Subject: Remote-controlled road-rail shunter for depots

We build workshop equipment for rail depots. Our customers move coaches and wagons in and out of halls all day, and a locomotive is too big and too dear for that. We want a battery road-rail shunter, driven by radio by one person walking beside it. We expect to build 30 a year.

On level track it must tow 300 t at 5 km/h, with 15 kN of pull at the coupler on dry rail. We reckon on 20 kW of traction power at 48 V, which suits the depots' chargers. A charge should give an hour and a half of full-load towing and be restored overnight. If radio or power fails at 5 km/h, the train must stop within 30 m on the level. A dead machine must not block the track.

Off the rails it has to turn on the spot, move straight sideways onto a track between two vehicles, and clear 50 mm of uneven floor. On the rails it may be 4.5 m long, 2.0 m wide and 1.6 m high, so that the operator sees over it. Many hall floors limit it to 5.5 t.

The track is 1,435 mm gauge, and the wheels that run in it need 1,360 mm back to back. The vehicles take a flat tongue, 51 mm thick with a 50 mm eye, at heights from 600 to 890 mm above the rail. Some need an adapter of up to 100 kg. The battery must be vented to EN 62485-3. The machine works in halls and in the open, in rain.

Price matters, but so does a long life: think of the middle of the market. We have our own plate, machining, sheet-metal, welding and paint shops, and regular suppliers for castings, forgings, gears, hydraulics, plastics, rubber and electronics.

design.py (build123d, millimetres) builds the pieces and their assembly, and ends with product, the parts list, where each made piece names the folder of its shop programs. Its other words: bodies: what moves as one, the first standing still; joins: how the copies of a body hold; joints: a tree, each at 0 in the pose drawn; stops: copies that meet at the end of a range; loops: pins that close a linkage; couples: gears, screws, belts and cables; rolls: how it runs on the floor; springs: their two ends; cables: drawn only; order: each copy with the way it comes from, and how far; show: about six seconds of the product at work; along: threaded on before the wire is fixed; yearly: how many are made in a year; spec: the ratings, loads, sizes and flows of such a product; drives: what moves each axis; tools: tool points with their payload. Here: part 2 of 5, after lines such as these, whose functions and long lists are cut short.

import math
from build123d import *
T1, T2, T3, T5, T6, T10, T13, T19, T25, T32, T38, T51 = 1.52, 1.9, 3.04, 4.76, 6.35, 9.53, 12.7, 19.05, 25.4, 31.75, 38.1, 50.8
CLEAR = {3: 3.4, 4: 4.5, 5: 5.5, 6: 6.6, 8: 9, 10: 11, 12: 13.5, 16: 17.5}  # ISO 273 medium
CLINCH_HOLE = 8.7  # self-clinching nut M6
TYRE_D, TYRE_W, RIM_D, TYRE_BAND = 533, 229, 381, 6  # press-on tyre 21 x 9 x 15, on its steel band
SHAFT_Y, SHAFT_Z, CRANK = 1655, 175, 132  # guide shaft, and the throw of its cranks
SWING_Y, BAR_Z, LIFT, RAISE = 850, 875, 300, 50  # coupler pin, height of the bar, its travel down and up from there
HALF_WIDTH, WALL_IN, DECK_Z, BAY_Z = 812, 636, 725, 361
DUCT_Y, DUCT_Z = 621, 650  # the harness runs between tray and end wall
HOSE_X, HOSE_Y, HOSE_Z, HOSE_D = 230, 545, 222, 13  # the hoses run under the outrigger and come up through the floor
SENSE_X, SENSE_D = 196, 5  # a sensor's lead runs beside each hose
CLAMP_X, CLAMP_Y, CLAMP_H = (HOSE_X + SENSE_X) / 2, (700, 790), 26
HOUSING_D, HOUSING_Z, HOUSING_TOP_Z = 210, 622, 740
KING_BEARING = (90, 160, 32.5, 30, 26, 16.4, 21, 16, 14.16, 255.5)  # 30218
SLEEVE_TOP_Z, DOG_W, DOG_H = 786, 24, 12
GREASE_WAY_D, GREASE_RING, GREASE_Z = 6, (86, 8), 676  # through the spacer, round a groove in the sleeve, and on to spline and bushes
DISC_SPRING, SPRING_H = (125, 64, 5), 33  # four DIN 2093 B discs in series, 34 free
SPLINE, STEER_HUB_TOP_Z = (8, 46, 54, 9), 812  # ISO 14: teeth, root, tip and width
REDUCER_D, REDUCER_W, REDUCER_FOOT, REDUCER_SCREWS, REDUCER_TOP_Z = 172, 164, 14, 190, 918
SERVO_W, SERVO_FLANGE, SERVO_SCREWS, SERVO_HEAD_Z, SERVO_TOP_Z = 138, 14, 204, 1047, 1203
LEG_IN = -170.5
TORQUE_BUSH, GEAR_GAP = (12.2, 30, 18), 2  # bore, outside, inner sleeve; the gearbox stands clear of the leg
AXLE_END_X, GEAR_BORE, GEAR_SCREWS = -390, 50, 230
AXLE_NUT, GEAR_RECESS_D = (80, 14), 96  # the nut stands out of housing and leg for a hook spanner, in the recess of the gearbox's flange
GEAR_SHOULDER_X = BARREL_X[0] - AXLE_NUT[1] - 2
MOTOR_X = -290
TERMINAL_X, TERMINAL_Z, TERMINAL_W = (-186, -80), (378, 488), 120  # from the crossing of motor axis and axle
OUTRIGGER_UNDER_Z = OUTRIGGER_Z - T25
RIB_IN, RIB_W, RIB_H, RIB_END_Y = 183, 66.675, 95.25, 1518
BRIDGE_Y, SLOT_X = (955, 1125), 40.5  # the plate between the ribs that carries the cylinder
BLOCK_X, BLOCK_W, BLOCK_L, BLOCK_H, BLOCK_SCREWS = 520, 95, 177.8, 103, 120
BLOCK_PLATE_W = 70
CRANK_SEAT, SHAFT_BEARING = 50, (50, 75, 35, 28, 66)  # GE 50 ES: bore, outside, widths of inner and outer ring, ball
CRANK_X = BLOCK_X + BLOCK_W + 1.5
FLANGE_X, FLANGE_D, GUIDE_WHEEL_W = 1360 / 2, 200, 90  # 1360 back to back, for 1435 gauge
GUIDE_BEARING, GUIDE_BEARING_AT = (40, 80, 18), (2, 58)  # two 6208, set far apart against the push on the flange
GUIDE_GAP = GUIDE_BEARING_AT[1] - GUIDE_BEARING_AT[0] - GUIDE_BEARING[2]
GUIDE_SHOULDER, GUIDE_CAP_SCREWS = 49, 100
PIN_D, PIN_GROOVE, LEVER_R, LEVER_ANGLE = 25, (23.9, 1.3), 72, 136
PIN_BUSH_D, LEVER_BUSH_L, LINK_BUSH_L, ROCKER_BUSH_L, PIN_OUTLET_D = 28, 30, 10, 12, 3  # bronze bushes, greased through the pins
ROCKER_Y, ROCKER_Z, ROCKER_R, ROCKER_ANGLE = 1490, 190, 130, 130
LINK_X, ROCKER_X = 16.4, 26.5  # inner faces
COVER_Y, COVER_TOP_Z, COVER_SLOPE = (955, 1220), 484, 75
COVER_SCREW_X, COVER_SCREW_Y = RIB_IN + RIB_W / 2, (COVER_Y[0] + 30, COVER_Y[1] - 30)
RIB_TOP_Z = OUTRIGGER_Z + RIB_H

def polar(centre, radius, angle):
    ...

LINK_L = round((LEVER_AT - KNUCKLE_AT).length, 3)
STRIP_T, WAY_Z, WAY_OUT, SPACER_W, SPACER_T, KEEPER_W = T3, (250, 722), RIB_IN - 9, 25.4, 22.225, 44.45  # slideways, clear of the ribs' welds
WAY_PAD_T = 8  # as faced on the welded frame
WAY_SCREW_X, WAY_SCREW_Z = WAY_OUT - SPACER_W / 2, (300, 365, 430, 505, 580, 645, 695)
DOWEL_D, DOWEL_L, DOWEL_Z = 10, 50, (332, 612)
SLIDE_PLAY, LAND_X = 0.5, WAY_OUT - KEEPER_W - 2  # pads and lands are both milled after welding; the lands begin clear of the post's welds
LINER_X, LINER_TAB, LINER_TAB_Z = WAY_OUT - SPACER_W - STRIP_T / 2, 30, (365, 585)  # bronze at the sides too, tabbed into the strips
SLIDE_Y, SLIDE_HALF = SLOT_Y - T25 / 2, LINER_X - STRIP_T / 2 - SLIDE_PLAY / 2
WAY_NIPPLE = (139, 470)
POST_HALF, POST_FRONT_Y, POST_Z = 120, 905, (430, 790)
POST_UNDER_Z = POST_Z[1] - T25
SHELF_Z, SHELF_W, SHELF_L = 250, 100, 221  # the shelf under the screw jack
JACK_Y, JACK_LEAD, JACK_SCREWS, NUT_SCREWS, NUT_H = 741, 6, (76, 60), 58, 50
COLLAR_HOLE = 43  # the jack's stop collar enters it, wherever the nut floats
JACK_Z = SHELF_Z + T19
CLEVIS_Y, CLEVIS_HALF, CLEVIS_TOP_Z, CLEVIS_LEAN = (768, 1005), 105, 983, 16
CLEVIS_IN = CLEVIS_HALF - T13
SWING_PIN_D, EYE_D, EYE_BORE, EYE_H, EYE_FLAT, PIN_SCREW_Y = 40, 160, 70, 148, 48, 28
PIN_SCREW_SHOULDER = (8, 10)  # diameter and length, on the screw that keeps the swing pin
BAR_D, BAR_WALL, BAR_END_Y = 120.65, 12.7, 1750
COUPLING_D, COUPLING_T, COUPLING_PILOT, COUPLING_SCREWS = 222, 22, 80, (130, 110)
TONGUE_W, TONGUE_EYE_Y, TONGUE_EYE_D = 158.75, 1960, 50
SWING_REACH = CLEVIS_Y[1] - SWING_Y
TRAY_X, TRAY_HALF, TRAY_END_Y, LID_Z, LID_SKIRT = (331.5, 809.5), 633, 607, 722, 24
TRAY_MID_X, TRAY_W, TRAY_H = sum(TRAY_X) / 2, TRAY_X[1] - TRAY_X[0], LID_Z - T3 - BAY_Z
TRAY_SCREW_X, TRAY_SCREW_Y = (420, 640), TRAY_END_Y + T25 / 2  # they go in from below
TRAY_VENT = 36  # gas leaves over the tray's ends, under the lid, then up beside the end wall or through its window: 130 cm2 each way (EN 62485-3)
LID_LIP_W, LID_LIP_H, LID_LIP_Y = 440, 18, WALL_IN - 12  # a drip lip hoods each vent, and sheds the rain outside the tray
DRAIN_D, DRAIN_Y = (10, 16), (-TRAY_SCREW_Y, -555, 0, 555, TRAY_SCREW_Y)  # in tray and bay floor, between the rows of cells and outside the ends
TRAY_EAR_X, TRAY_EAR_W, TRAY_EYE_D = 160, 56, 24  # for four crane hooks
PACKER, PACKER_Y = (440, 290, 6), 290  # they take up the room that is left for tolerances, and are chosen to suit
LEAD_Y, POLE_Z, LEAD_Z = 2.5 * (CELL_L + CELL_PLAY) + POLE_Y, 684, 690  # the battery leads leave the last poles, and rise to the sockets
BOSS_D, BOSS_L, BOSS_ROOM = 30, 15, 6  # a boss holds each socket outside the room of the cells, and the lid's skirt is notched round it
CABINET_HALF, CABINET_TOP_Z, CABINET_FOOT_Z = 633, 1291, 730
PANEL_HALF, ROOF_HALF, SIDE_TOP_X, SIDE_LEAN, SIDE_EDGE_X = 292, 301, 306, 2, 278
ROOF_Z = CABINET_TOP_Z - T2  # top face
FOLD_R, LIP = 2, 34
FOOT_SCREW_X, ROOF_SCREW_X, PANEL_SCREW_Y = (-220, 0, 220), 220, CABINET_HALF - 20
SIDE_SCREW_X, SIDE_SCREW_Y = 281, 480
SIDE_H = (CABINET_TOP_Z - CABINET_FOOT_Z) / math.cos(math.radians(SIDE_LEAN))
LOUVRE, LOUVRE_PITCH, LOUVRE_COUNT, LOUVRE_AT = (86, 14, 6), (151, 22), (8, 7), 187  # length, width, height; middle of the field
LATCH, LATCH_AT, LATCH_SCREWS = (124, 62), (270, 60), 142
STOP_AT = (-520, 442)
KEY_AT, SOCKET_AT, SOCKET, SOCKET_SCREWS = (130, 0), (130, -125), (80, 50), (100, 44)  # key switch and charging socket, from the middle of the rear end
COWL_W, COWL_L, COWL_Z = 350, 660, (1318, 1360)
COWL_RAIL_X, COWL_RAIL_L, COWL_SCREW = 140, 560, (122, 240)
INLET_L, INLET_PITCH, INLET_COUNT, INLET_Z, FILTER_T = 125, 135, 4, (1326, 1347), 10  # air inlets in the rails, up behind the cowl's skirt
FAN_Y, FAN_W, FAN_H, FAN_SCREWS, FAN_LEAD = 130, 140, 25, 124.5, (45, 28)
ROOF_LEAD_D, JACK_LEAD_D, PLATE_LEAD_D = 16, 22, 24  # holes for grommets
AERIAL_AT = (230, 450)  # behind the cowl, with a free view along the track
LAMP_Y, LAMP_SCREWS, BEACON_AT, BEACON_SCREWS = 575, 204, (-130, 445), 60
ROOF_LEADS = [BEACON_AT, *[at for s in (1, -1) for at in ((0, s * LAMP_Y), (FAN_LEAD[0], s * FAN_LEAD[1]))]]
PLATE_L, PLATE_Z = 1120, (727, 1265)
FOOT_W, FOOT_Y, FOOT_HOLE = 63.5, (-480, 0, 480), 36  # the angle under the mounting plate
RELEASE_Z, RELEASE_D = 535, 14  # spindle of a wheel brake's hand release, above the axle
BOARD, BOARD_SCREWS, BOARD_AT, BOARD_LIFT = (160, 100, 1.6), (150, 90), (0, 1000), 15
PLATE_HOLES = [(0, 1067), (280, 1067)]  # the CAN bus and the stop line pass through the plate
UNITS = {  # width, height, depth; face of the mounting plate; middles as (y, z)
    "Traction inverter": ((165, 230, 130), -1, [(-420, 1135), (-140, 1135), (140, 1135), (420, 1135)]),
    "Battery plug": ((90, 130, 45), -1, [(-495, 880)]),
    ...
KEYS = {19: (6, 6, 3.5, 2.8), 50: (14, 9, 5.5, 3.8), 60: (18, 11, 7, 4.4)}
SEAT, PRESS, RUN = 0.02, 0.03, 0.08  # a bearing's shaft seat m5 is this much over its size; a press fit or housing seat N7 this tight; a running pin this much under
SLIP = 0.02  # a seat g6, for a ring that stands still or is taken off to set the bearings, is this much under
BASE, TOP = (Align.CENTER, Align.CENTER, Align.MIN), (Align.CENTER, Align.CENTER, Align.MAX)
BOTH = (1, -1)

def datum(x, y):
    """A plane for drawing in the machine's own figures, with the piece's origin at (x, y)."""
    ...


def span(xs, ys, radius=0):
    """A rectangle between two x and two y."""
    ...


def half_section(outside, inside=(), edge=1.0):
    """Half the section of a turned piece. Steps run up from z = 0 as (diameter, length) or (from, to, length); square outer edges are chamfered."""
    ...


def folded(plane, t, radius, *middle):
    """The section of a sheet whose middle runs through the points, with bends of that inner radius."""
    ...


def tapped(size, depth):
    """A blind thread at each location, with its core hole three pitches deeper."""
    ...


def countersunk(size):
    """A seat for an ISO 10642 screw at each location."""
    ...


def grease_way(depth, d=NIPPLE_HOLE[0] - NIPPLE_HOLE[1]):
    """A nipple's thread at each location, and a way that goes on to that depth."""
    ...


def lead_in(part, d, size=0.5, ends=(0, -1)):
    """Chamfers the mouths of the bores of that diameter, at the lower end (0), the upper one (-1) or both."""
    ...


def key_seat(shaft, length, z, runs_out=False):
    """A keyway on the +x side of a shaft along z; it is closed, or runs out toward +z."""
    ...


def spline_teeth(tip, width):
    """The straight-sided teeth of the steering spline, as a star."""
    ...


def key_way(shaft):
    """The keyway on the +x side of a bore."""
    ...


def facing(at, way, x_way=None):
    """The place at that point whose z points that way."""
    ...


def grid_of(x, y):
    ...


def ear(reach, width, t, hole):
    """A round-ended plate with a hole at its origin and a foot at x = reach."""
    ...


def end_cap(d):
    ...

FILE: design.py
def make_crank():
    with BuildPart() as crank:
        with BuildSketch():
            with Locations((CRANK / 2, 0)):
                SlotCenterToCenter(CRANK, 90)
            with Locations((0, 0), (CRANK, 0)):
                Circle(CRANK_SEAT / 2, mode=Mode.SUBTRACT)
        extrude(amount=T38)
        lead_in(crank, CRANK_SEAT, 0.8)
        extrude(key_way(CRANK_SEAT), amount=T38, mode=Mode.SUBTRACT)
    return crank.part


def make_crank_cap():
    return end_cap(CRANK_SEAT + 20)


def make_stub_axle():
    seat, width = GUIDE_BEARING[0], 2 * GUIDE_BEARING[2] + GUIDE_GAP
    collar = FLANGE_X + GUIDE_BEARING_AT[0] - 7 - CRANK_X - T38
    with BuildPart() as stub:  # ends in M40 x 1.5
        revolve(half_section([(CRANK_SEAT - 0.05, T38 - 6), (62, collar), (GUIDE_SHOULDER, 7), (seat - SLIP, width - 4), (seat - 2.4, 3), (seat, 14)], edge=0.8), Axis.Z)
    return stub.part


def make_guide_spacer():
    """The nut clamps the two inner rings through it."""
    with BuildPart() as spacer:
        revolve(half_section([(GUIDE_SHOULDER, GUIDE_GAP)], [(GUIDE_BEARING[0] + 0.3, GUIDE_GAP)], 0.5), Axis.Z)
    return spacer.part


def make_guide_wheel():
    profile = [(FLANGE_D - 10, FLANGE_D, 5), (FLANGE_D, 9), (FLANGE_D, FLANGE_D - 12, 6), (FLANGE_D - 12, 152, 5), (152, 150, 8), (150, 136, 3), (136, 130, GUIDE_WHEEL_W - 36)]
    seat, outer, free = GUIDE_BEARING[1] - SEAT, GUIDE_BEARING_AT[1], 0.3  # the outer bearing stands free of the shoulder
    with BuildPart() as wheel:
        revolve(half_section(profile, [(seat, outer - GUIDE_GAP), (72, GUIDE_GAP - free), (seat, GUIDE_WHEEL_W - outer + free)]), Axis.Z)
        with Locations((0, 0, GUIDE_WHEEL_W)), PolarLocations(GUIDE_CAP_SCREWS / 2, 4):
            tapped(6, 12)
    return wheel.part


def make_guide_wheel_cap():
    spigot = 6
    with BuildPart() as cap:
        revolve(half_section([(GUIDE_BEARING[1] - 0.1, spigot), (128, 8)], [(68, spigot + 2), (0, 6)]).moved(Pos(0, 0, -spigot)), Axis.Z)
        with Locations((0, 0, 8)), PolarLocations(GUIDE_CAP_SCREWS / 2, 4):
            countersunk(6)
    return cap.part


def two_eyes(length, width, t):
    """The eye at its origin takes a bush, and the other one holds a pin."""
    with BuildPart() as plate:
        with BuildSketch():
            with Locations((length / 2, 0)):
                SlotCenterToCenter(length, width)
            Circle(PIN_BUSH_D / 2, mode=Mode.SUBTRACT)
            with Locations((length, 0)):
                Circle(PIN_D / 2, mode=Mode.SUBTRACT)
        extrude(amount=t)
        for d in (PIN_BUSH_D, PIN_D):
            lead_in(plate, d)
    return plate.part


def make_rocker():
    return two_eyes(ROCKER_R, 52, T13)


def make_guide_link():
    return two_eyes(LINK_L, 46, T10)


def make_link_bridge():
    with BuildPart() as bridge:
        Box(80, 2 * LINK_X, T10, align=(Align.CENTER, Align.MIN, Align.CENTER))
    return bridge.part


def make_rocker_spacer():
    with BuildPart() as spacer:
        revolve(half_section([(36, 2 * ROCKER_X)], [(PIN_BUSH_D + 0.5, 2 * ROCKER_X)]), Axis.Z)
    return spacer.part


def pin_head(outer_face):
    return Pos(0, 0, -outer_face - 5) * Rot(180, 0, 0)


def pin_way(outer_face, outlets=(0,)):
    """The depth of a pin's grease way."""
    return outer_face + 5 + max(outlets) + 2


def linkage_pin(outer_face, outlets=(0,)):
    """A headed pin through plates whose outer faces lie that far from its middle. It is pressed into the first plate, and grooved for a circlip DIN 471 25 x 1.2.
    Grease goes from a nipple in its head to a cross hole at each outlet."""
    steps = [(34, 5), (PIN_D + PRESS, 8), (PIN_D + PRESS, PIN_D - RUN, 1), (PIN_D - RUN, 2 * outer_face - 8.7), PIN_GROOVE, (PIN_D - RUN, 4)]
    with BuildPart() as pin:
        revolve(half_section(steps, edge=0.5).moved(Pos(0, 0, -outer_face - 5)), Axis.Z)
        with Locations(pin_head(outer_face)):
            grease_way(pin_way(outer_face, outlets))
            with Locations((0, 0, -pin_way(outer_face, outlets))):  # the drill's point
                Cone(0, 7 / 2, 0.3 * 7, align=TOP, mode=Mode.SUBTRACT)
        with Locations(*[(0, 0, z) for z in outlets]):
            Cylinder(PIN_OUTLET_D / 2, PIN_D, rotation=(0, 90, 0), align=BASE, mode=Mode.SUBTRACT)
    return pin.part


LINK_OUT, ROCKER_OUT, LUG_OUT = LINK_X + T10, ROCKER_X + T13, SLOT_X + T19
KNUCKLE_OUTLETS = (T10 / 2 - LINK_OUT, 0, LINK_OUT - T10 / 2)  # the two links, and the rod's eye


def make_link_pin():
    return linkage_pin(LINK_OUT)


def make_knuckle_pin():
    return linkage_pin(ROCKER_OUT, KNUCKLE_OUTLETS)


def make_rocker_pin():
    return linkage_pin(LUG_OUT)


def make_cylinder_cover():
    """Its origin is the middle of the back edge, under the top."""
    length, side, foot, mid = COVER_Y[1] - COVER_Y[0], RIB_IN - 1, RIB_TOP_Z - COVER_TOP_Z + T1, T1 / 2
    crease, round_off = length - COVER_SLOPE, FOLD_R + T1
    flat = crease - (FOLD_R + mid) * math.tan(math.radians(22.5))
    hat = [(-COVER_SCREW_X - 12, foot + mid), (-side, foot + mid), (-side, mid), (side, mid), (side, foot + mid), (COVER_SCREW_X + 12, foot + mid)]
    with BuildPart() as cover:
        extrude(folded(Plane.XZ, T1, FOLD_R, *hat), amount=length, dir=(0, 1, 0))
        with BuildSketch(Plane.YZ):  # the sides follow the slope
            Polygon((flat, 10), (flat, T1 - round_off - 2), (crease + 2, T1 - round_off - 2), (length, -COVER_SLOPE - 2), (length, 10), align=None)
        extrude(amount=2 * side, both=True, mode=Mode.SUBTRACT)
        extrude(folded(Plane.YZ, T1, FOLD_R, (0, mid), (crease, mid), (length, mid - COVER_SLOPE)), amount=side - FOLD_R - mid - 1, both=True)
        with Locations(*[(s * COVER_SCREW_X, y - COVER_Y[0], foot) for s in BOTH for y in COVER_SCREW_Y]):
            Cylinder(CLEAR[6] / 2, 10, mode=Mode.SUBTRACT)
    return cover.part


# ---------------------------------------------------------------- coupler

def way_bar(width, t, dowel=0):
    """A bar of the slideway. It lies along y, with its row of screws and dowels on x = 0 and its outer edge at +x."""
    with BuildPart() as bar:
        with BuildSketch(datum(WAY_SCREW_X, WAY_Z[0])):
            add(span((WAY_OUT - width, WAY_OUT), WAY_Z))
            with Locations(*[(WAY_SCREW_X, z) for z in WAY_SCREW_Z]):
                Circle(CLEAR[12] / 2, mode=Mode.SUBTRACT)
            if dowel:
                with Locations(*[(WAY_SCREW_X, z) for z in DOWEL_Z]):
                    Circle(dowel / 2, mode=Mode.SUBTRACT)
        extrude(amount=t / 2, both=True)
    return bar.part


def make_way_pad():
    """The two pads of an end wall are faced in one plane, and reamed for the dowels, once the frame is welded."""
    return way_bar(KEEPER_W, WAY_PAD_T, DOWEL_D)


def make_wear_strip():
    with BuildPart() as strip:
        add(way_bar(KEEPER_W, STRIP_T, DOWEL_D + 0.4))
        with BuildSketch(datum(WAY_SCREW_X, WAY_Z[0])):
            with Locations(*[(LINER_X, z) for z in LINER_TAB_Z]):
                Rectangle(STRIP_T + 0.4, LINER_TAB + 0.4)
            with Locations(WAY_NIPPLE):
                Circle(GREASE_WAY_D / 2)
        extrude(amount=STRIP_T, both=True, mode=Mode.SUBTRACT)
    return strip.part


def make_side_liner():
    with BuildPart() as liner:
        with BuildSketch(datum(0, WAY_Z[0])):
            add(span((0.1 - SPACER_T / 2, SPACER_T / 2 - 0.1), WAY_Z))
            with Locations(*[(0, z) for z in LINER_TAB_Z]):
                Rectangle(SPACER_T + 2 * STRIP_T - 0.6, LINER_TAB)
        extrude(amount=STRIP_T / 2, both=True)
    return liner.part


def make_way_spacer():
    return way_bar(SPACER_W, SPACER_T, DOWEL_D)


def make_way_keeper():
    with BuildPart() as keeper:
        add(way_bar(KEEPER_W, T19))
        with Locations((WAY_NIPPLE[0] - WAY_SCREW_X, WAY_NIPPLE[1] - WAY_Z[0])):
            Cylinder(8 / 2, T19, mode=Mode.SUBTRACT)  # M8 x 1
    return keeper.part


def make_slide_plate(half=SLIDE_HALF):
    with BuildPart() as plate:
        with BuildSketch(datum(0, POST_Z[0])):
            add(span((-half, half), (POST_Z[0], POST_UNDER_Z)))
            add(span((-SHELF_W / 2 - 8, SHELF_W / 2 + 8), (0, JACK_Z + LIFT + 65), 20), mode=Mode.SUBTRACT)  # passes the jack's shelf and cable
        extrude(amount=T25)
        with Locations(*[(s * SLIDE_HALF, 0, z) for s in BOTH for z in (0, T25)]):  # running lands
            Box(2 * (SLIDE_HALF - LAND_X), 1000, T25 - SPACER_T + SLIDE_PLAY, mode=Mode.SUBTRACT)
    return plate.part


def make_post_side():
    with BuildPart() as side:
        Box(POST_FRONT_Y - T19 - SLIDE_Y - T25, POST_UNDER_Z - POST_Z[0], T19, align=(Align.MIN,) * 3)
    return side.part


def make_post_front():
    with BuildPart() as front:
        Box(2 * POST_HALF, POST_UNDER_Z - POST_Z[0], T19, align=(Align.CENTER, Align.MIN, Align.MIN))
    return front.part


def make_post_top():
    with BuildPart() as top:
        with BuildSketch(datum(0, JACK_Y)):
            add(span((-POST_HALF, POST_HALF), (SLIDE_Y, POST_FRONT_Y)))
            with Locations((0, JACK_Y)):  # the jack's screw and nut
                Circle(COLLAR_HOLE / 2, mode=Mode.SUBTRACT)
                with PolarLocations(NUT_SCREWS / 2, 4, 45):
                    Circle(CLEAR[8] / 2, mode=Mode.SUBTRACT)
        extrude(amount=T25)
    return top.part


def make_clevis_cheek():
    with BuildPart() as cheek:
        with BuildSketch(datum(SWING_Y, POST_Z[1])):
            Polygon((CLEVIS_Y[0], POST_Z[1]), (CLEVIS_Y[1], POST_Z[1]), (CLEVIS_Y[1], CLEVIS_TOP_Z), (CLEVIS_Y[0] + CLEVIS_LEAN, CLEVIS_TOP_Z), align=None)
        extrude(amount=T13)
    return cheek.part


def make_clevis_plate():
    with BuildPart() as plate:
        with BuildSketch():
            add(span((-CLEVIS_IN, CLEVIS_IN), (CLEVIS_Y[0] + CLEVIS_LEAN - SWING_Y, SWING_REACH)))
            Circle(SWING_PIN_D / 2, mode=Mode.SUBTRACT)
            with Locations((0, -PIN_SCREW_Y)):
                Circle(6 / 2, mode=Mode.SUBTRACT)
        extrude(amount=T19)
        lead_in(plate, SWING_PIN_D, 0.8, [-1])
    return plate.part


def make_swing_pin():
    """Its play allows for the two clevis plates, which are bored before they are welded. Its head floats on the keeper screw, so the bores take the pull."""
    shank, head = CLEVIS_TOP_Z - POST_Z[1] - 1, PIN_SCREW_SHOULDER[1] - 0.2
    with BuildPart() as pin:
        revolve(half_section([(SWING_PIN_D - 0.25, shank), (72, head)]).moved(Pos(0, 0, -shank)), Axis.Z)
        with Locations((0, -PIN_SCREW_Y, head)):
            Hole(CLEAR[PIN_SCREW_SHOULDER[0]] / 2)
    return pin.part


def make_bar_eye():
    with BuildPart() as eye:
        revolve(half_section([(EYE_D, EYE_H)], [(EYE_BORE, EYE_H)]), Axis.Z)
        with Locations((0, EYE_FLAT, 0)):
            Box(EYE_D, EYE_D, EYE_H, align=(Align.CENTER, Align.MIN, Align.MIN), mode=Mode.SUBTRACT)
    return eye.part


def make_coupler_bar():
    with BuildPart() as bar:
        with BuildSketch():
            Circle(BAR_D / 2)
            Circle(BAR_D / 2 - BAR_WALL, mode=Mode.SUBTRACT)
        extrude(amount=BAR_END_Y - SWING_Y - EYE_FLAT)
    return bar.part


def make_bar_flange():
    with BuildPart() as flange:
        revolve(half_section([(COUPLING_D, COUPLING_T)], [(COUPLING_PILOT, COUPLING_T)]), Axis.Z)
        with GridLocations(*COUPLING_SCREWS, 2, 2):
            Hole(CLEAR[16] / 2)
    return flange.part


def make_head_flange():
    with BuildPart() as flange:
        revolve(half_section([(COUPLING_PILOT - 0.1, 5), (COUPLING_D, COUPLING_T)]).moved(Pos(0, 0, -5)), Axis.Z)
        with GridLocations(*COUPLING_SCREWS, 2, 2):
            Hole(16 / 2)
    return flange.part


def make_tongue():
    return ear(TONGUE_EYE_Y - BAR_END_Y - 2 * COUPLING_T, TONGUE_W, T51, TONGUE_EYE_D)


# ---------------------------------------------------------------- battery trays

def make_battery_tray():
    side, mid = (TRAY_W - T5) / 2, T5 / 2
    with BuildPart() as tray:
        extrude(folded(Plane.XZ, T5, 5, (-side, TRAY_H), (-side, mid), (side, mid), (side, TRAY_H)), amount=TRAY_HALF, both=True)
        with Locations(*[(-side, s * TRAY_HALF, DUCT_Z - 60 - BAY_Z) for s in BOTH]):  # the harness passes here
            Box(20, 2 * (TRAY_HALF - TRAY_END_Y), TRAY_H, align=BASE, mode=Mode.SUBTRACT)
        with Locations(*[(-side, s * LEAD_Y, LEAD_Z - BAY_Z) for s in BOTH]):  # sockets
            Cylinder(20.5 / 2, 20, rotation=(0, 90, 0), mode=Mode.SUBTRACT)
        with Locations(*[(x - TRAY_MID_X, s * TRAY_SCREW_Y) for x in TRAY_SCREW_X for s in BOTH]):
            Hole(CLEAR[12] / 2)
        with Locations(*[(0, y) for y in DRAIN_Y]):
            Hole(DRAIN_D[0] / 2)
    return tray.part


def make_socket_boss():
    with BuildPart() as boss:  # M20 x 1.5
        revolve(half_section([(BOSS_D, BOSS_L)]), Axis.Z)
        Hole(20 / 2)
    return boss.part


def make_tray_end():
    height = TRAY_H - T5
    with BuildPart() as end:
        with BuildSketch() as outline:
            Rectangle(TRAY_W - 2 * T5, height - TRAY_VENT, align=(Align.CENTER, Align.MIN))
            fillet(outline.vertices().group_by(Axis.Y)[0], 5.5)
            with Locations(*[(s * TRAY_EAR_X, height - 22) for s in BOTH]):
                RectangleRounded(TRAY_EAR_W, 42, 6)
                Circle(TRAY_EYE_D / 2, mode=Mode.SUBTRACT)
        extrude(amount=T5)
    return end.part


def make_cell_packer():
    with BuildPart() as packer:
        with BuildSketch():
            Rectangle(*PACKER[:2], align=(Align.CENTER, Align.MIN))
        extrude(amount=PACKER[2] / 2, both=True)
    return packer.part


def make_tray_lug():
    with BuildPart() as lug:
        Box(40, T25, T19, align=BASE)
        Hole(12 / 2)
    return lug.part


def make_battery_lid():
    radius, mid, relief = 2.5, T3 / 2, 3.5
    side, lip = TRAY_W / 2 + radius + mid, LID_LIP_Y - mid
    with BuildPart() as lid:
        extrude(folded(Plane.XZ, T3, radius, (-side, T3 - LID_SKIRT), (-side, mid), (side, mid), (side, T3 - LID_SKIRT)), amount=TRAY_HALF, both=True)
        with GridLocations(0, 2 * TRAY_HALF, 1, 2):  # the drip lips' reliefs also let the last gas out from under the lid
            Box(LID_LIP_W + 2 * relief, 2 * (TRAY_HALF - lip + radius + T3), 10, mode=Mode.SUBTRACT)
        extrude(folded(Plane.YZ, T3, radius, (-lip, T3 - LID_LIP_H), (-lip, mid), (lip, mid), (lip, T3 - LID_LIP_H)), amount=LID_LIP_W / 2, both=True)
        with Locations(*[(-side, s * LEAD_Y, LEAD_Z - LID_Z + T3) for s in BOTH]):
            Box(10, BOSS_D + 2 * BOSS_ROOM, BOSS_D + 2 * BOSS_ROOM, mode=Mode.SUBTRACT)
    return lid.part


# ---------------------------------------------------------------- cabinet

def pan(width, length, lip_x, lip_y):
    """A sheet on z = 0 with flanges folded down from its edges at +-x and +-y; all sizes are outside ones."""
    mid, relief = T2 / 2, FOLD_R + T2 + 1
    with BuildPart() as sheet:
        for plane, across, along, lip, other in ((Plane.XZ, width, length, lip_x, lip_y), (Plane.YZ, length, width, lip_y, lip_x)):
            if lip:
                edge = across / 2 - mid
                extrude(folded(plane, T2, FOLD_R, (-edge, T2 - lip), (-edge, mid), (edge, mid), (edge, T2 - lip)), amount=along / 2 - relief * bool(other), both=True)
    return sheet.part


PANEL_H = ROOF_Z - T2 - DECK_Z


def make_cabinet_end():
    with BuildPart() as panel:
        add(pan(2 * PANEL_HALF, PANEL_H, 22, LIP))
        inset = T2 - (CABINET_HALF - PANEL_SCREW_Y)
        for xs, s, d in ((FOOT_SCREW_X, -1, CLEAR[8]), ((-ROOF_SCREW_X, ROOF_SCREW_X), 1, CLINCH_HOLE)):
            with Locations(*[(x, s * PANEL_H / 2, inset) for x in xs]):
                Cylinder(d / 2, 10, rotation=(90, 0, 0), mode=Mode.SUBTRACT)
    return panel.part


def make_cabinet_rear_end():
    with BuildPart() as panel:
        add(make_cabinet_end())
        with BuildSketch():
            with Locations(KEY_AT):  # 22 mm cut-out with its notch
                Circle(22.3 / 2)
                Rectangle(3.2, 12.95, align=(Align.CENTER, Align.MIN))
            with Locations(SOCKET_AT):
                RectangleRounded(*SOCKET, 4)
                with GridLocations(*SOCKET_SCREWS, 2, 2):
                    Circle(CLEAR[6] / 2)
        extrude(amount=T2, mode=Mode.SUBTRACT)
    return panel.part


def louvre():
    """The hood of one louvre, standing on z = 0 and open toward -y."""
    length, width, height = LOUVRE
    with BuildPart() as hood:
        with BuildSketch(Plane.YZ):
            Polygon((-width / 2, 0), (width / 2, 0), (-width / 2, height), align=None)
        extrude(amount=length / 2, both=True)
        with BuildSketch(Plane.XZ):
            Trapezoid(length, height, 45, align=(Align.CENTER, Align.MIN))
        extrude(amount=width, both=True, mode=Mode.INTERSECT)
    return hood.part


def make_cabinet_side():
    """Its origin is the middle of the lower edge, on the inner face."""
    mid, relief, lean = T2 / 2, FOLD_R + T2 + 1, math.radians(SIDE_LEAN)
    edge, top = CABINET_HALF + 0.6 + mid, SIDE_H - mid
    wedge = [SIDE_TOP_X - SIDE_EDGE_X + up * math.tan(lean) for up in (SIDE_H, 0)]
    hood = louvre()
    with BuildPart() as side:
        extrude(folded(Plane.XZ, T2, FOLD_R, (-edge, T2 - wedge[0]), (-edge, mid), (edge, mid), (edge, T2 - wedge[0])), amount=SIDE_H - relief, dir=(0, 1, 0))
        with BuildSketch(Plane.YZ):  # the returns end upright
            Polygon((0, T2 - wedge[0]), (SIDE_H, T2 - wedge[0]), (SIDE_H, T2 - wedge[1]), align=None)
        extrude(amount=edge + T2, both=True, mode=Mode.SUBTRACT)
        extrude(folded(Plane.YZ, T2, FOLD_R, (0, mid), (top, mid), polar((top, mid), LIP + 2, SIDE_LEAN - 90)), amount=edge + mid - relief, both=True)
        with Locations(STOP_AT):
            Cylinder(22.3 / 2, 10, mode=Mode.SUBTRACT)
        with Locations(*[(s * LATCH_AT[0], LATCH_AT[1]) for s in BOTH]):
            Box(*LATCH, 10, mode=Mode.SUBTRACT)
            with GridLocations(LATCH_SCREWS, 0, 2, 1):
                Cylinder(CLEAR[4] / 2, 10, mode=Mode.SUBTRACT)
        with Locations(*[Pos(s * SIDE_SCREW_Y, SIDE_H, T2) * Rot(SIDE_LEAN - 90, 0, 0) * Pos(0, SIDE_TOP_X - SIDE_SCREW_X, 0) for s in BOTH]):
            Cylinder(8 / 2, 10, mode=Mode.SUBTRACT)
        for z, mode in ((T2, Mode.ADD), (0, Mode.SUBTRACT)):
            with Locations((0, LOUVRE_AT, z)), GridLocations(*LOUVRE_PITCH, *LOUVRE_COUNT):
                add(hood, mode=mode)
    return side.part


def make_cabinet_roof():
    with BuildPart() as roof:
        add(pan(2 * ROOF_HALF, 2 * CABINET_HALF, 22, 0))
        with BuildSketch():
            with GridLocations(2 * SIDE_SCREW_X, 2 * SIDE_SCREW_Y, 2, 2):
                Circle(CLINCH_HOLE / 2)
            with Locations(*grid_of(2 * ROOF_SCREW_X, 2 * PANEL_SCREW_Y), *grid_of(2 * COWL_SCREW[0], 2 * COWL_SCREW[1]), *grid_of(LAMP_SCREWS, 2 * LAMP_Y)):
                Circle(CLEAR[6] / 2)
            with GridLocations(0, 2 * FAN_Y, 1, 2):
                Circle(FAN_W / 2 - 4)
                with GridLocations(FAN_SCREWS, FAN_SCREWS, 2, 2):
                    Circle(CLEAR[4] / 2)
            with Locations(BEACON_AT), GridLocations(BEACON_SCREWS, 0, 2, 1):
                Circle(CLEAR[6] / 2)
            with Locations(*ROOF_LEADS):
                Circle(ROOF_LEAD_D / 2)
            with Locations(AERIAL_AT):
                Circle(16.5 / 2)
        extrude(amount=T2, mode=Mode.SUBTRACT)
    return roof.part


def make_vent_cowl():
    return pan(COWL_W, COWL_L, COWL_Z[1] - COWL_Z[0], COWL_Z[1] - COWL_Z[0])


COWL_RAIL_H = COWL_Z[1] - T2 - ROOF_Z


def make_cowl_rail():
    with BuildPart() as rail:
        add(pan(COWL_RAIL_H, COWL_RAIL_L, 30, 0))
        with Locations(*[(COWL_RAIL_H / 2, s * COWL_SCREW[1], T2 - COWL_RAIL_X + COWL_SCREW[0]) for s in BOTH]):
            Cylinder(CLINCH_HOLE / 2, 10, rotation=(0, 90, 0), mode=Mode.SUBTRACT)
        with BuildSketch():
            with Locations((ROOF_Z + COWL_RAIL_H / 2 - sum(INLET_Z) / 2, 0)), GridLocations(0, INLET_PITCH, 1, INLET_COUNT):
                RectangleRounded(INLET_Z[1] - INLET_Z[0], INLET_L, 2)
        extrude(amount=T2, mode=Mode.SUBTRACT)
    return rail.part


def make_cowl_end():
    """Two of them close the room between the rails, so that all air comes through the filters."""
    with BuildPart() as end:
        Box(2 * COWL_RAIL_X, COWL_RAIL_H, T2, align=TOP)
    return end.part


def unit_screws(width, height):
    """Fixing holes of an electrical unit: four on a wide one, else two."""
    return grid_of(width - 24, height - 14) if width > 150 else [Pos(0, s * (height - 14) / 2) for s in BOTH]


def make_mounting_plate():
    with BuildPart() as plate:
        with BuildSketch(datum(0, PLATE_Z[0])):
            add(span((-PLATE_L / 2, PLATE_L / 2), PLATE_Z, 10))
            for (width, height, _), _, middles in UNITS.values():
                with Locations(*middles), Locations(*unit_screws(width, height)):
                    Circle(5 / 2, mode=Mode.SUBTRACT)
            with Locations(BOARD_AT), GridLocations(*BOARD_SCREWS, 2, 2):
                Circle(3 / 2, mode=Mode.SUBTRACT)
            with Locations(*[(y, DECK_Z + FOOT_HOLE) for y in FOOT_Y]):
                Circle(8 / 2, mode=Mode.SUBTRACT)
            with Locations(*UNITS["Bus bar block"][2]):  # these units have terminals at the back too
                SlotOverall(250, 44, mode=Mode.SUBTRACT)
            with Locations(*UNITS["Main contactor"][2], *UNITS["Converter"][2], *PLATE_HOLES):
                Circle(PLATE_LEAD_D / 2, mode=Mode.SUBTRACT)
        extrude(amount=T10)
    return plate.part


def make_plate_foot():
    with BuildPart() as foot:
        with BuildSketch():
            Polygon((0, 0), (FOOT_W, 0), (FOOT_W, T6), (T6, T6), (T6, FOOT_W), (0, FOOT_W), align=None)
        extrude(amount=PLATE_L / 2, both=True)
        with Locations(*[facing(at, way) for y in FOOT_Y for at, way in (((FOOT_HOLE, 0, y), (0, 1, 0)), ((0, FOOT_HOLE, y), (1, 0, 0)))]):
            Hole(CLEAR[8] / 2)
    return foot.part


def make_interface_board():
    with BuildPart() as board:
        with BuildSketch():
            Rectangle(*BOARD[:2])
            with GridLocations(*BOARD_SCREWS, 2, 2):
                Circle(3.2 / 2, mode=Mode.SUBTRACT)
        extrude(amount=BOARD[2])
    return board.part


# ---------------------------------------------------------------- bought: standard parts

CAP_HEAD = {3: 5.5, 4: 7, 5: 8.5, 6: 10, 8: 13, 10: 16, 12: 18, 16: 24}

BUTTON_HEAD = {4: (7.6, 2.2), 6: (10.5, 3.3)}
HEX_HEAD = {12: (18, 7.5), 16: (24, 10)}


def make_screw(name):
    """A screw by its standard name, such as ISO4762 M8x20."""
    standard, size = name.split(" M")
    d, length = map(int, size.split("x"))
    shank = [(d - 1.2, d, 0.6), (d, length - 0.6)]
    with BuildPart() as screw:
        if standard == "ISO10642":
            head, top, socket = [(d, 2.24 * d, 0.62 * d)], 0, 0.35 * d
            shank[1] = (d, length - 0.6 - 0.62 * d)
        elif standard == "ISO7380":
            across, top = BUTTON_HEAD[d]
            head, socket = [(across, 0.15 * top), (across, 0.85 * across, 0.4 * top), (0.85 * across, 0.5 * across, 0.45 * top)], 0.3 * d
        elif standard == "ISO4762":
            head, top, socket = [(CAP_HEAD[d], 0.9 * d), (CAP_HEAD[d], 0.9 * CAP_HEAD[d], 0.1 * d)], d, 0.55 * d
        else:
            head, top, socket = [], 0, 0
        revolve(half_section(shank + head, edge=0).moved(Pos(0, 0, -length)), Axis.Z)
        with BuildSketch(Plane.XY.offset(top)):
            RegularPolygon((0.4 if standard == "ISO4762" else 0.32) * d if socket else HEX_HEAD[d][0] / 2, 6, major_radius=False)
        if socket:
            extrude(amount=-socket, mode=Mode.SUBTRACT)
        else:
            extrude(amount=HEX_HEAD[d][1])
    return screw.part


def make_shoulder_screw():
    """ISO 7379, M6; its shoulder seats on z = 0."""
    threaded, neck, head = (6, 8.4), (4.6, 2.6), (13, 5.5)
    with BuildPart() as screw:
        revolve(half_section([threaded, neck, PIN_SCREW_SHOULDER, head], edge=0.3).moved(Pos(0, 0, -threaded[1] - neck[1])), Axis.Z)
        with BuildSketch(Plane.XY.offset(PIN_SCREW_SHOULDER[1] + head[1])):
            RegularPolygon(4 / 2, 6, major_radius=False)
        extrude(amount=-3.3, mode=Mode.SUBTRACT)
    return screw.part


def turned(outside, inside=(), z=0, edge=0.5):
    """A plain round part that stands on z."""
    with BuildPart() as part:
        revolve(half_section(outside, inside, edge).moved(Pos(0, 0, z)), Axis.Z)
    return part.part


def make_ring(bore, outside, length):
    return turned([(outside, length)], [(bore, length)])


def make_pin_bush(length):
    return make_ring(PIN_D, PIN_BUSH_D, length)


def make_dowel():
    return turned([(DOWEL_D + 0.012, DOWEL_L)], edge=1)


def make_clinch_nut():
    return turned([(CLINCH_HOLE, 0.9), (11, 4)], [(6, 4.9)], -0.9, 0)


def make_taper_cup(bore, outside, width, cone_w, cup_w, roller, rollers, angle, lean, slant):
    apex, slope = width / 2 - slant * math.cos(math.radians(lean)), math.tan(math.radians(angle))
    return turned([(outside, cup_w)], [(2 * (0.05 - apex * slope), 2 * (0.05 + (cup_w - apex) * slope), cup_w)], edge=1)


def make_taper_cone(bore, outside, width, cone_w, cup_w, roller, rollers, angle, lean, slant):
    apex, half = width / 2 - slant * math.cos(math.radians(lean)), math.radians(angle - lean)
    slope, long = math.tan(math.radians(lean) - half), 0.68 * cone_w
    low, high = width - 0.87 * cone_w, width - 0.19 * cone_w  # the raceway lies between two ribs
    d_low, d_high = [2 * ((z - apex) * slope + 0.3) for z in (low, high)]
    steps = [(d_low + 0.24 * roller, 0.13 * cone_w), (d_low, d_high, high - low), (d_high + 0.7 * roller, 0.19 * cone_w)]
    with BuildPart() as cone:
        revolve(half_section(steps, [(bore, cone_w)], 0.5).moved(Pos(0, 0, width - cone_w)), Axis.Z)
        with Locations(*[Rot(0, 0, 360 * k / rollers) * Pos(0, 0, apex) * Rot(0, lean, 0) * Pos(0, 0, slant) for k in range(rollers)]):
            Cone((slant - long / 2) * math.tan(half), (slant + long / 2) * math.tan(half), long)
    return cone.part


def make_shaft_seal(shaft, bore, width):
    room = (bore - shaft) / 2
    points = [(0.93, 0), (1, 0.1), (1, 0.9), (0.93, 1), (0.76, 1), (0.72, 0.28), (0.36, 0.28), (0.4, 0.8), (0.28, 0.95), (0, 0.72), (0.25, 0.28), (0.26, 0)]
    with BuildPart() as seal:
        with BuildSketch(Plane.XZ):
            Polygon(*[(shaft / 2 + a * room, b * width) for a, b in points], align=None)
        revolve(axis=Axis.Z)
    return seal.part


def make_lock_nut(thread, outside, height):
    with BuildPart() as nut:
        revolve(half_section([(outside - 10, outside, 3), (outside, height - 3)], [(thread, height)], 0.5), Axis.Z)
        with PolarLocations(outside / 2, 4):
            Box(6, 7, height, align=BASE, mode=Mode.SUBTRACT)
    return nut.part


def make_disc_springs():  # the four loose discs are drawn as one stack
    outer, inner, t = DISC_SPRING[0] / 2, DISC_SPRING[1] / 2, DISC_SPRING[2]
    h = SPRING_H / 4
    with BuildPart() as stack:
        with BuildSketch(Plane.XZ):
            Polygon((outer, 0), (outer, t), (inner + 2, h), (outer, 2 * h - t), (outer, 2 * h + t), (inner + 2, 3 * h), (outer, 4 * h - t), (outer, 4 * h),
                    (outer - 2, 4 * h), (inner, 3 * h + t), (inner, 3 * h - t), (outer - 2, 2 * h), (inner, h + t), (inner, h - t), (outer - 2, 0), align=None)
        revolve(axis=Axis.Z)
    return stack.part


def make_key(shaft, length, _, runs_out):
    """It lies in its seat on the +x side of a shaft along z."""
    with BuildPart() as key:
        extrude(key_seat(shaft, length, 0, runs_out), amount=KEYS[shaft][1])
        if runs_out:
            split(bisect_by=Plane.XY.offset(length / 2), keep=Keep.BOTTOM)
    return key.part


def make_shaft_bearing_ball():
    bore, _, width, _, ball = SHAFT_BEARING
    with BuildPart() as ring:
        Sphere(ball / 2)
        Cylinder(ball, width, mode=Mode.INTERSECT)
        Hole(bore / 2)
    return ring.part


def make_block_plate():
    """It lies under the heads of the block's two screws, and keeps them off its paint."""
    with BuildPart() as plate:
        with BuildSketch():
            with Locations(((BLOCK_PLATE_W - BLOCK_W) / 2, 0)):
                RectangleRounded(BLOCK_PLATE_W, BLOCK_L - 4, 4)
            with GridLocations(0, BLOCK_SCREWS, 1, 2):
                Circle(CLEAR[16] / 2, mode=Mode.SUBTRACT)
        extrude(amount=T6)
    return plate.part


def make_shaft_bearing_ring():
    _, outside, _, width, ball = SHAFT_BEARING
    with BuildPart() as ring:
        Cylinder(outside / 2, width)
        Sphere(ball / 2 + 0.04, mode=Mode.SUBTRACT)
        revolve(half_section([(outside, 4)], [(outside - 2, 4)], 0).moved(Pos(0, 0, -2)), Axis.Z, mode=Mode.SUBTRACT)  # grease groove and its holes
        Cylinder(3 / 2, outside, rotation=(90, 0, 0), mode=Mode.SUBTRACT)
    return ring.part


def make_torque_bush():
    """The gear motor rides on the axle; four of these take its torque and leave it free to follow the shaft."""
    bore, outside, sleeve = TORQUE_BUSH
    return turned([(sleeve, GEAR_GAP), (outside, T38), (sleeve, GEAR_GAP)], [(bore, T38 + 2 * GEAR_GAP)], -GEAR_GAP)


def make_hose_clamp():  # its two halves are drawn as one
    """It hangs under z = 0, with the hose at +x."""
    with BuildPart() as clamp:
        Box(58, 30, CLAMP_H, align=TOP)
        for x, d in ((HOSE_X, HOSE_D), (SENSE_X, SENSE_D)):
            with Locations((x - CLAMP_X, 0, HOSE_Z - OUTRIGGER_UNDER_Z)):
                Cylinder(d / 2, 30, rotation=(90, 0, 0), mode=Mode.SUBTRACT)
        Hole(CLEAR[6] / 2)
    return clamp.part


def make_circlip():
    groove = PIN_GROOVE[0] / 2
    with BuildPart() as ring:
        with BuildSketch():
            with Locations((0, 0.6)):
                Circle(groove + 2.4)
            add(span((-6.1, 6.1), (-groove - 4, -groove + 3), 1))
            Circle(groove, mode=Mode.SUBTRACT)
            add(span((-2.1, 2.1), (-20, 0)), mode=Mode.SUBTRACT)
        extrude(amount=1.2)
    return ring.part


def make_eye_bolt():
    with BuildPart() as bolt:
        revolve(half_section([(17, 20, 1.5), (20, 28.5), (40, 6.3), (39, 9, 7.7)], edge=0).moved(Pos(0, 0, -30)), Axis.Z)
        with Locations(Location((0, 0, 35), (0, 90, 0))):
            Torus(28, 8)
    return bolt.part


def make_grease_nipple():
    with BuildPart() as nipple:
        revolve(half_section([(8, 5.5), (6, 4), (4, 3), (4, 6.5, 1.5), (6.5, 4, 2)], edge=0).moved(Pos(0, 0, -5.5)), Axis.Z)
        with BuildSketch():
            RegularPolygon(9 / 2, 6, major_radius=False)
        extrude(amount=3)
    return nipple.part


def make_standoff():
    with BuildPart() as standoff:
        with BuildSketch():
            RegularPolygon(5.5 / 2, 6, major_radius=False)
        extrude(amount=BOARD_LIFT)
        Cylinder(3 / 2, 6, align=TOP)
        with Locations((0, 0, BOARD_LIFT)):
            Cylinder(3 / 2, 8, align=TOP, mode=Mode.SUBTRACT)
    return standoff.part


def make_grommet(hole, wall, bore):
    """It sits in a wall that stands on z = 0; its lips are tapered to lead in."""
    return turned([(hole, hole + 3, 1.5), (hole, wall), (hole + 3, hole, 1.5)], [(bore, wall + 3)], -1.5, 0)


def gland(d=24, length=22):
    """A cable gland at each location."""
    Cylinder(d / 2, length - 6, align=BASE)
    with Locations((0, 0, length - 6)):
        Cone(d / 2, d / 2 - 3, 6, align=BASE)


# ---------------------------------------------------------------- bought: steering reducer and servo motor

REDUCER_H = REDUCER_TOP_Z - HOUSING_TOP_Z
SERVO_H, SERVO_STACK = SERVO_TOP_Z - REDUCER_TOP_Z, SERVO_HEAD_Z - REDUCER_TOP_Z
SERVO_BOX = (-260, 141, 269)  # the terminal box: how far it reaches, its bottom and its top
SERVO_GLANDS = [(-20, -125), (20, -125)]


def make_reducer_case():
    inside = [(130, 77), (70, 20), (140, 57), (40, 17), (110, 10)]
    with BuildPart() as case:
        revolve(half_section([(KING_BEARING[1] - 0.15, 3), (HOUSING_D, REDUCER_FOOT), (REDUCER_D - 8, 95), (REDUCER_D - 8, REDUCER_D, 20), (REDUCER_D, 28), (160, 21)], inside).moved(Pos(0, 0, -3)), Axis.Z)
        with BuildSketch(Plane.XY.offset(REDUCER_H)):
            RectangleRounded(REDUCER_W, REDUCER_W, 10)
            Circle(150 / 2, mode=Mode.SUBTRACT)
        extrude(amount=-21)
        with Locations((0, 0, REDUCER_FOOT)), PolarLocations(REDUCER_D / 2 - 4, 8):  # ribs
            Cylinder(4, 110, align=BASE)
        with Locations((0, 0, REDUCER_FOOT)), PolarLocations(REDUCER_SCREWS / 2, 8, 22.5):
            Cylinder(CLEAR[10] / 2, REDUCER_FOOT, align=TOP, mode=Mode.SUBTRACT)
        with Locations((0, 0, REDUCER_H)), PolarLocations(SERVO_SCREWS / 2, 4, 45):
            Cylinder(8 / 2, 20, align=TOP, mode=Mode.SUBTRACT)
    return case.part


def make_reducer_output():
    """Splined shaft, carrier and planets of the last stage."""
    low, shoulder = SLEEVE_TOP_Z + 1 - HOUSING_TOP_Z, STEER_HUB_TOP_Z + 0.3 - HOUSING_TOP_Z
    with BuildPart() as output:
        revolve(half_section([(SPLINE[1] - 0.05, shoulder - low), (78, 73.8 - shoulder), (69.9, 20.4), (130, 15.8)]).moved(Pos(0, 0, low)), Axis.Z)
        extrude(spline_teeth(SPLINE[2] - 1, SPLINE[3] - 0.06).moved(Pos(0, 0, low + 1)), amount=shoulder - low - 1)
        with Locations((0, 0, 110)), PolarLocations(40, 3):
            Cylinder(28, 36, align=BASE)
    return output.part


def make_reducer_sun():
    with BuildPart() as sun:
        revolve(half_section([(23, 36), (50, 3.8), (39.9, 17.4), (46, 3.6)], [(0, 37), (19, 23.8)], 0.5).moved(Pos(0, 0, 111)), Axis.Z)
        extrude(key_way(19).moved(Pos(0, 0, 151)), amount=30, mode=Mode.SUBTRACT)
    return sun.part


def servo_section(width, corner=12):
    return span((-width / 2, width / 2), (-width / 2, width / 2), corner)


def make_servo_flange():
    with BuildPart() as flange:
        extrude(servo_section(REDUCER_W, 10), amount=SERVO_FLANGE)
        extrude(servo_section(SERVO_W + 2), amount=2 * SERVO_FLANGE)
        Cylinder(109.95 / 2, 5, align=TOP)
        Hole(25.1 / 2)
        with PolarLocations(SERVO_SCREWS / 2, 4, 45):
            Hole(CLEAR[8] / 2)
    return flange.part


def make_servo_stator():
    with BuildPart() as stator:
        extrude(servo_section(SERVO_W + 2).moved(Pos(0, 0, 2 * SERVO_FLANGE)), amount=SERVO_STACK - 2 * SERVO_FLANGE)
        Hole(72 / 2)
    return stator.part


def make_servo_head():
    reach, low, high = SERVO_BOX
    with BuildPart() as head:
        extrude(servo_section(SERVO_W - 4).moved(Pos(0, 0, SERVO_STACK)), amount=SERVO_H - SERVO_STACK - 18)
        extrude(servo_section(SERVO_W + 4).moved(Pos(0, 0, SERVO_H - 18)), amount=18)
        with BuildSketch(Plane.YZ):
            Polygon((reach, high), (reach, low + 48), (reach + 38, low), (-60, low), (-60, high), align=None)
        extrude(amount=52, both=True)
        with Locations((0, 0, SERVO_STACK + 8)), GridLocations(SERVO_W - 4, SERVO_W - 4, 2, 2):  # tie bolts in their pockets
            Box(44, 44, 26, align=BASE, mode=Mode.SUBTRACT)
        with Locations((0, 0, SERVO_STACK + 8)), GridLocations(110, 110, 2, 2):
            Cylinder(6.5, 9, align=BASE)
        revolve(half_section([(25.1, 12), (104, SERVO_H - SERVO_STACK - 18)], edge=0).moved(Pos(0, 0, SERVO_STACK)), Axis.Z, mode=Mode.SUBTRACT)
        with Locations((0, reach / 2 - 15, (low + high) / 2)):  # terminal room
            Box(92, -reach - 110, high - low - 12, mode=Mode.SUBTRACT)
        with Locations(*[facing((x, y, low), (0, 0, -1)) for x, y in SERVO_GLANDS]):
            gland(20, 18)
        with Locations(facing((0, SERVO_W / 2 - 2, 226), (0, 1, 0))):  # plug over the brake's release screw
            Cylinder(11, 3, align=BASE)
    return head.part


def make_servo_rotor():
    with BuildPart() as rotor:
        revolve(half_section([(19, 31), (25, 34), (70, 85), (25, 72), (10, 50)], edge=0.5).moved(Pos(0, 0, -29)), Axis.Z)
        extrude(key_seat(19, 20, -16), amount=KEYS[19][1])
    return rotor.part


def make_servo_brake():
    return turned([(100, 8), (92, 6), (100, 32)], [(25.2, 46)], SERVO_STACK + 12)


def make_servo_encoder():
    return turned([(70, 8), (58, 52)], [(25.2, 8), (10.1, 52)], SERVO_STACK + 58)


# ---------------------------------------------------------------- bought: wheel gear motor and tyre
# The gear motor's origin is where the motor's axis crosses the axle; +x points to the wheel.

GEAR_FACE, GEAR_BACK, GEAR_TOP, SHIELD_TOP = LEG_IN - GEAR_GAP - MOTOR_X, AXLE_END_X - MOTOR_X, 173, 500
DRIVE_GLAND = (-148, 456)  # x and z of the glands on the sides of the terminal box


def make_gearbox_case():
    with BuildPart() as case:
        extrude(Plane.YZ.offset(-85) * span((-92, 92), (-92, GEAR_TOP - 20), 38), amount=190)
        extrude(Plane.YZ.offset(GEAR_FACE) * span((-100, 100), (-100, 100), 14), amount=-26)
        extrude(Plane.XY.offset(88) * span((GEAR_BACK, GEAR_FACE - 4), (-100, 100), 14), amount=GEAR_TOP - 88)
        extrude(Plane.XY.offset(-62) * span((GEAR_BACK + 2, 100), (-100, 100), 10), amount=36)  # foot
        with Locations(facing((GEAR_BACK, 0, 0), (1, 0, 0))):
            Cylinder(135 / 2, 20, align=BASE)
        for s in BOTH:  # inspection covers and their screws
            with Locations(facing((5, s * 92, 31), (0, s, 0), (1, 0, 0))):
                Box(140, 96, 4, align=BASE)
                with GridLocations(60, 76, 3, 2):
                    Cylinder(6, 9, align=BASE)
        with Locations((50, 0, -92), (-50, 0, -92)):  # drain plugs
            Cylinder(11, 8, align=TOP)
        with Locations((100, 70, GEAR_TOP)):  # breather
            Cylinder(8, 20, align=BASE)
        extrude(Plane.YZ.offset(-70) * span((-80, 80), (-80, GEAR_TOP - 15), 28), amount=160, mode=Mode.SUBTRACT)
        Cylinder(75.1 / 2, 400, rotation=(0, 90, 0), mode=Mode.SUBTRACT)
        Cylinder(60 / 2, GEAR_TOP, align=BASE, mode=Mode.SUBTRACT)
        with Locations(Plane.YZ.offset(GEAR_FACE).location):
            Cylinder(GEAR_RECESS_D / 2, LEG_IN - GEAR_GAP - GEAR_SHOULDER_X + 1, align=TOP, mode=Mode.SUBTRACT)
            with PolarLocations(GEAR_SCREWS / 2, 4, 45):
                Cylinder(12 / 2, 22, align=TOP, mode=Mode.SUBTRACT)
    return case.part


def make_gearbox_output():
    """Hollow shaft and crown wheel, along z."""
    start, end = GEAR_BACK - 2, GEAR_SHOULDER_X - MOTOR_X
    with BuildPart() as output:
        revolve(half_section([(75, 13 - start), (96, 144, 6), (144, 15), (75, end - 34)], [(GEAR_BORE, end - start)], 0.5).moved(Pos(0, 0, start)), Axis.Z)
        extrude(key_way(GEAR_BORE), amount=200, both=True, mode=Mode.SUBTRACT)
    return output.part


def make_motor_stator():
    outside = [(176, 14), (150, 45), (180, 18), (156, 178, 47), (170, SHIELD_TOP - GEAR_TOP - 136), (194, 12)]
    with BuildPart() as stator:
        revolve(half_section(outside, [(30.1, 127), (104, SHIELD_TOP - GEAR_TOP - 147), (30.1, 20)]).moved(Pos(0, 0, GEAR_TOP)), Axis.Z)
        with BuildSketch(Plane.XY.offset(305)):  # cooling fins
            with PolarLocations(88, 30):
                Rectangle(12, 4)
        extrude(amount=SHIELD_TOP - 315)
        with Locations((0, 0, GEAR_TOP + 14)), PolarLocations(81, 4, 45):  # flange screws
            Cylinder(6.5, 8, align=BASE)
        extrude(Plane.XY.offset(TERMINAL_Z[0]) * span(TERMINAL_X, (-TERMINAL_W / 2, TERMINAL_W / 2), 8), amount=TERMINAL_Z[1] - TERMINAL_Z[0])
        with Locations(*[facing((DRIVE_GLAND[0], s * TERMINAL_W / 2, DRIVE_GLAND[1]), (0, s, 0)) for s in BOTH]):
            gland(34, 24)
        with BuildSketch(Plane.XY.offset(TERMINAL_Z[0])):  # seam of the terminal box's lid
            add(span((TERMINAL_X[0] + 14, TERMINAL_X[0] + 15), (-TERMINAL_W, TERMINAL_W)))
            add(span(TERMINAL_X, (1 - TERMINAL_W / 2, TERMINAL_W / 2 - 1)), mode=Mode.SUBTRACT)
        extrude(amount=TERMINAL_Z[1] - TERMINAL_Z[0], mode=Mode.SUBTRACT)
        with Locations(facing((TERMINAL_X[0], 0, sum(TERMINAL_Z) / 2), (-1, 0, 0), (0, 1, 0))), GridLocations(92, 86, 2, 2):  # its screws
            Cylinder(4.5, 2, align=BASE)
        with Locations((TERMINAL_X[1] - 42, 0, TERMINAL_Z[1])):  # blanking plug
            gland(26, 18)
        with Locations(*[Rot(0, 0, s * 50) * Pos(90, 0, 405) for s in BOTH]):  # rating plates
            Box(12, 40, 110)
    return stator.part


def make_motor_rotor():
    return turned([(24, 36, 24), (30, 243), (102, 150), (30, 145), (12, 24)], z=48)


RELEASE = facing((-80, 0, RELEASE_Z), (-1, 0, 0), (0, 1, 0))


def make_motor_brake():
    with BuildPart() as brake:
        revolve(half_section([(164, 8), (150, 14), (164, 58)], [(30.2, 80)], 0.5).moved(Pos(0, 0, SHIELD_TOP)), Axis.Z)
        with Locations(RELEASE):
            Cylinder(RELEASE_D / 2 + 0.05, 30, mode=Mode.SUBTRACT)
    return brake.part


def make_brake_lever():
    """A quarter turn lifts the brake and latches it off; it stands out through the cowl, over the terminal box."""
    with BuildPart() as lever:
        with Locations((0, 0, -15)):
            Cylinder(RELEASE_D / 2, 40, align=BASE)
        with BuildSketch(Plane.XY.offset(25)):
            with Locations((-22, 0)):
                SlotCenterToCenter(44, 18)
        extrude(amount=6)
    return lever.part


def make_motor_fan():
    with BuildPart() as fan:
        revolve(half_section([(176, 3), (48, 22)], [(30, 25)], 0.5).moved(Pos(0, 0, SHIELD_TOP + 83)), Axis.Z)
        with Locations((0, 0, SHIELD_TOP + 85)), PolarLocations(55, 7):
            Box(64, 2.5, 22, align=BASE)
    return fan.part


def make_motor_encoder():
    return turned([(58, 27)], [(12.1, 27)], SHIELD_TOP + 111)


def make_motor_cowl():
    """Fan cowl and rain canopy."""
    low, top = SHIELD_TOP - 10, 640
    with BuildPart() as cowl:
        revolve(half_section([(198, top - low)], [(194, top - low - 2), (0, 2)], 0).moved(Pos(0, 0, low)), Axis.Z)
        with BuildSketch(Plane.XZ.rotated((0, 0, 58))):  # rating plate
            add(span((98, 100), (low + 62, low + 102)))
        revolve(axis=Axis.Z, revolution_arc=34)
        with Locations(*[Rot(0, 0, angle) * facing((98, 0, low + 6), (1, 0, 0)) for angle in range(45, 360, 90)]):  # its screws
            Cylinder(4, 4, align=BASE)
        with Locations(RELEASE):
            Cylinder(RELEASE_D / 2 + 0.5, 30, align=BASE, mode=Mode.SUBTRACT)
        with Locations((0, 0, top)), PolarLocations(62, 8):  # air inlet
            Cylinder(20, 2, align=TOP, mode=Mode.SUBTRACT)
        revolve(half_section([(265, 14), (265, 165, 62), (165, 140, 6)], [(261, 14), (261, 162, 61), (162, 138, 5), (0, 2)], 0).moved(Pos(0, 0, top + 4)), Axis.Z)
        with Locations((0, 0, top)), PolarLocations(66, 4, 22.5):
            Cylinder(4, 85, align=BASE)
    return cowl.part


def make_tyre_band():  # it is sold 0.7 under the rim's size, and is drawn stretched, as it sits
    return turned([(RIM_D + 2 * TYRE_BAND, TYRE_W)], [(RIM_D, TYRE_W)], -TYRE_W / 2)


def make_tyre():
    with BuildPart() as tyre:
        with BuildSketch(Plane.XZ) as section:
            rim, tread, half = RIM_D / 2 + TYRE_BAND, TYRE_D / 2, TYRE_W / 2
            Polygon((rim, -half), (rim + 24, -half), (tread, 9 - half), (tread, half - 9), (rim + 24, half), (rim, half), align=None)
            fillet(section.vertices().group_by(Axis.X)[-1], 14)
        revolve(axis=Axis.Z)
    return tyre.part


# ---------------------------------------------------------------- bought: cylinder, screw jack, power pack

def ram_eye(x, way):
    with BuildPart() as eye:
        with BuildSketch(Plane.XZ):
            with Locations((x, 0)):
                Circle(25)
                add(span((0, way * 29), (-20, 20)))
                Circle(PIN_D / 2 + 0.1, mode=Mode.SUBTRACT)
        extrude(amount=15, both=True)
    return eye.part
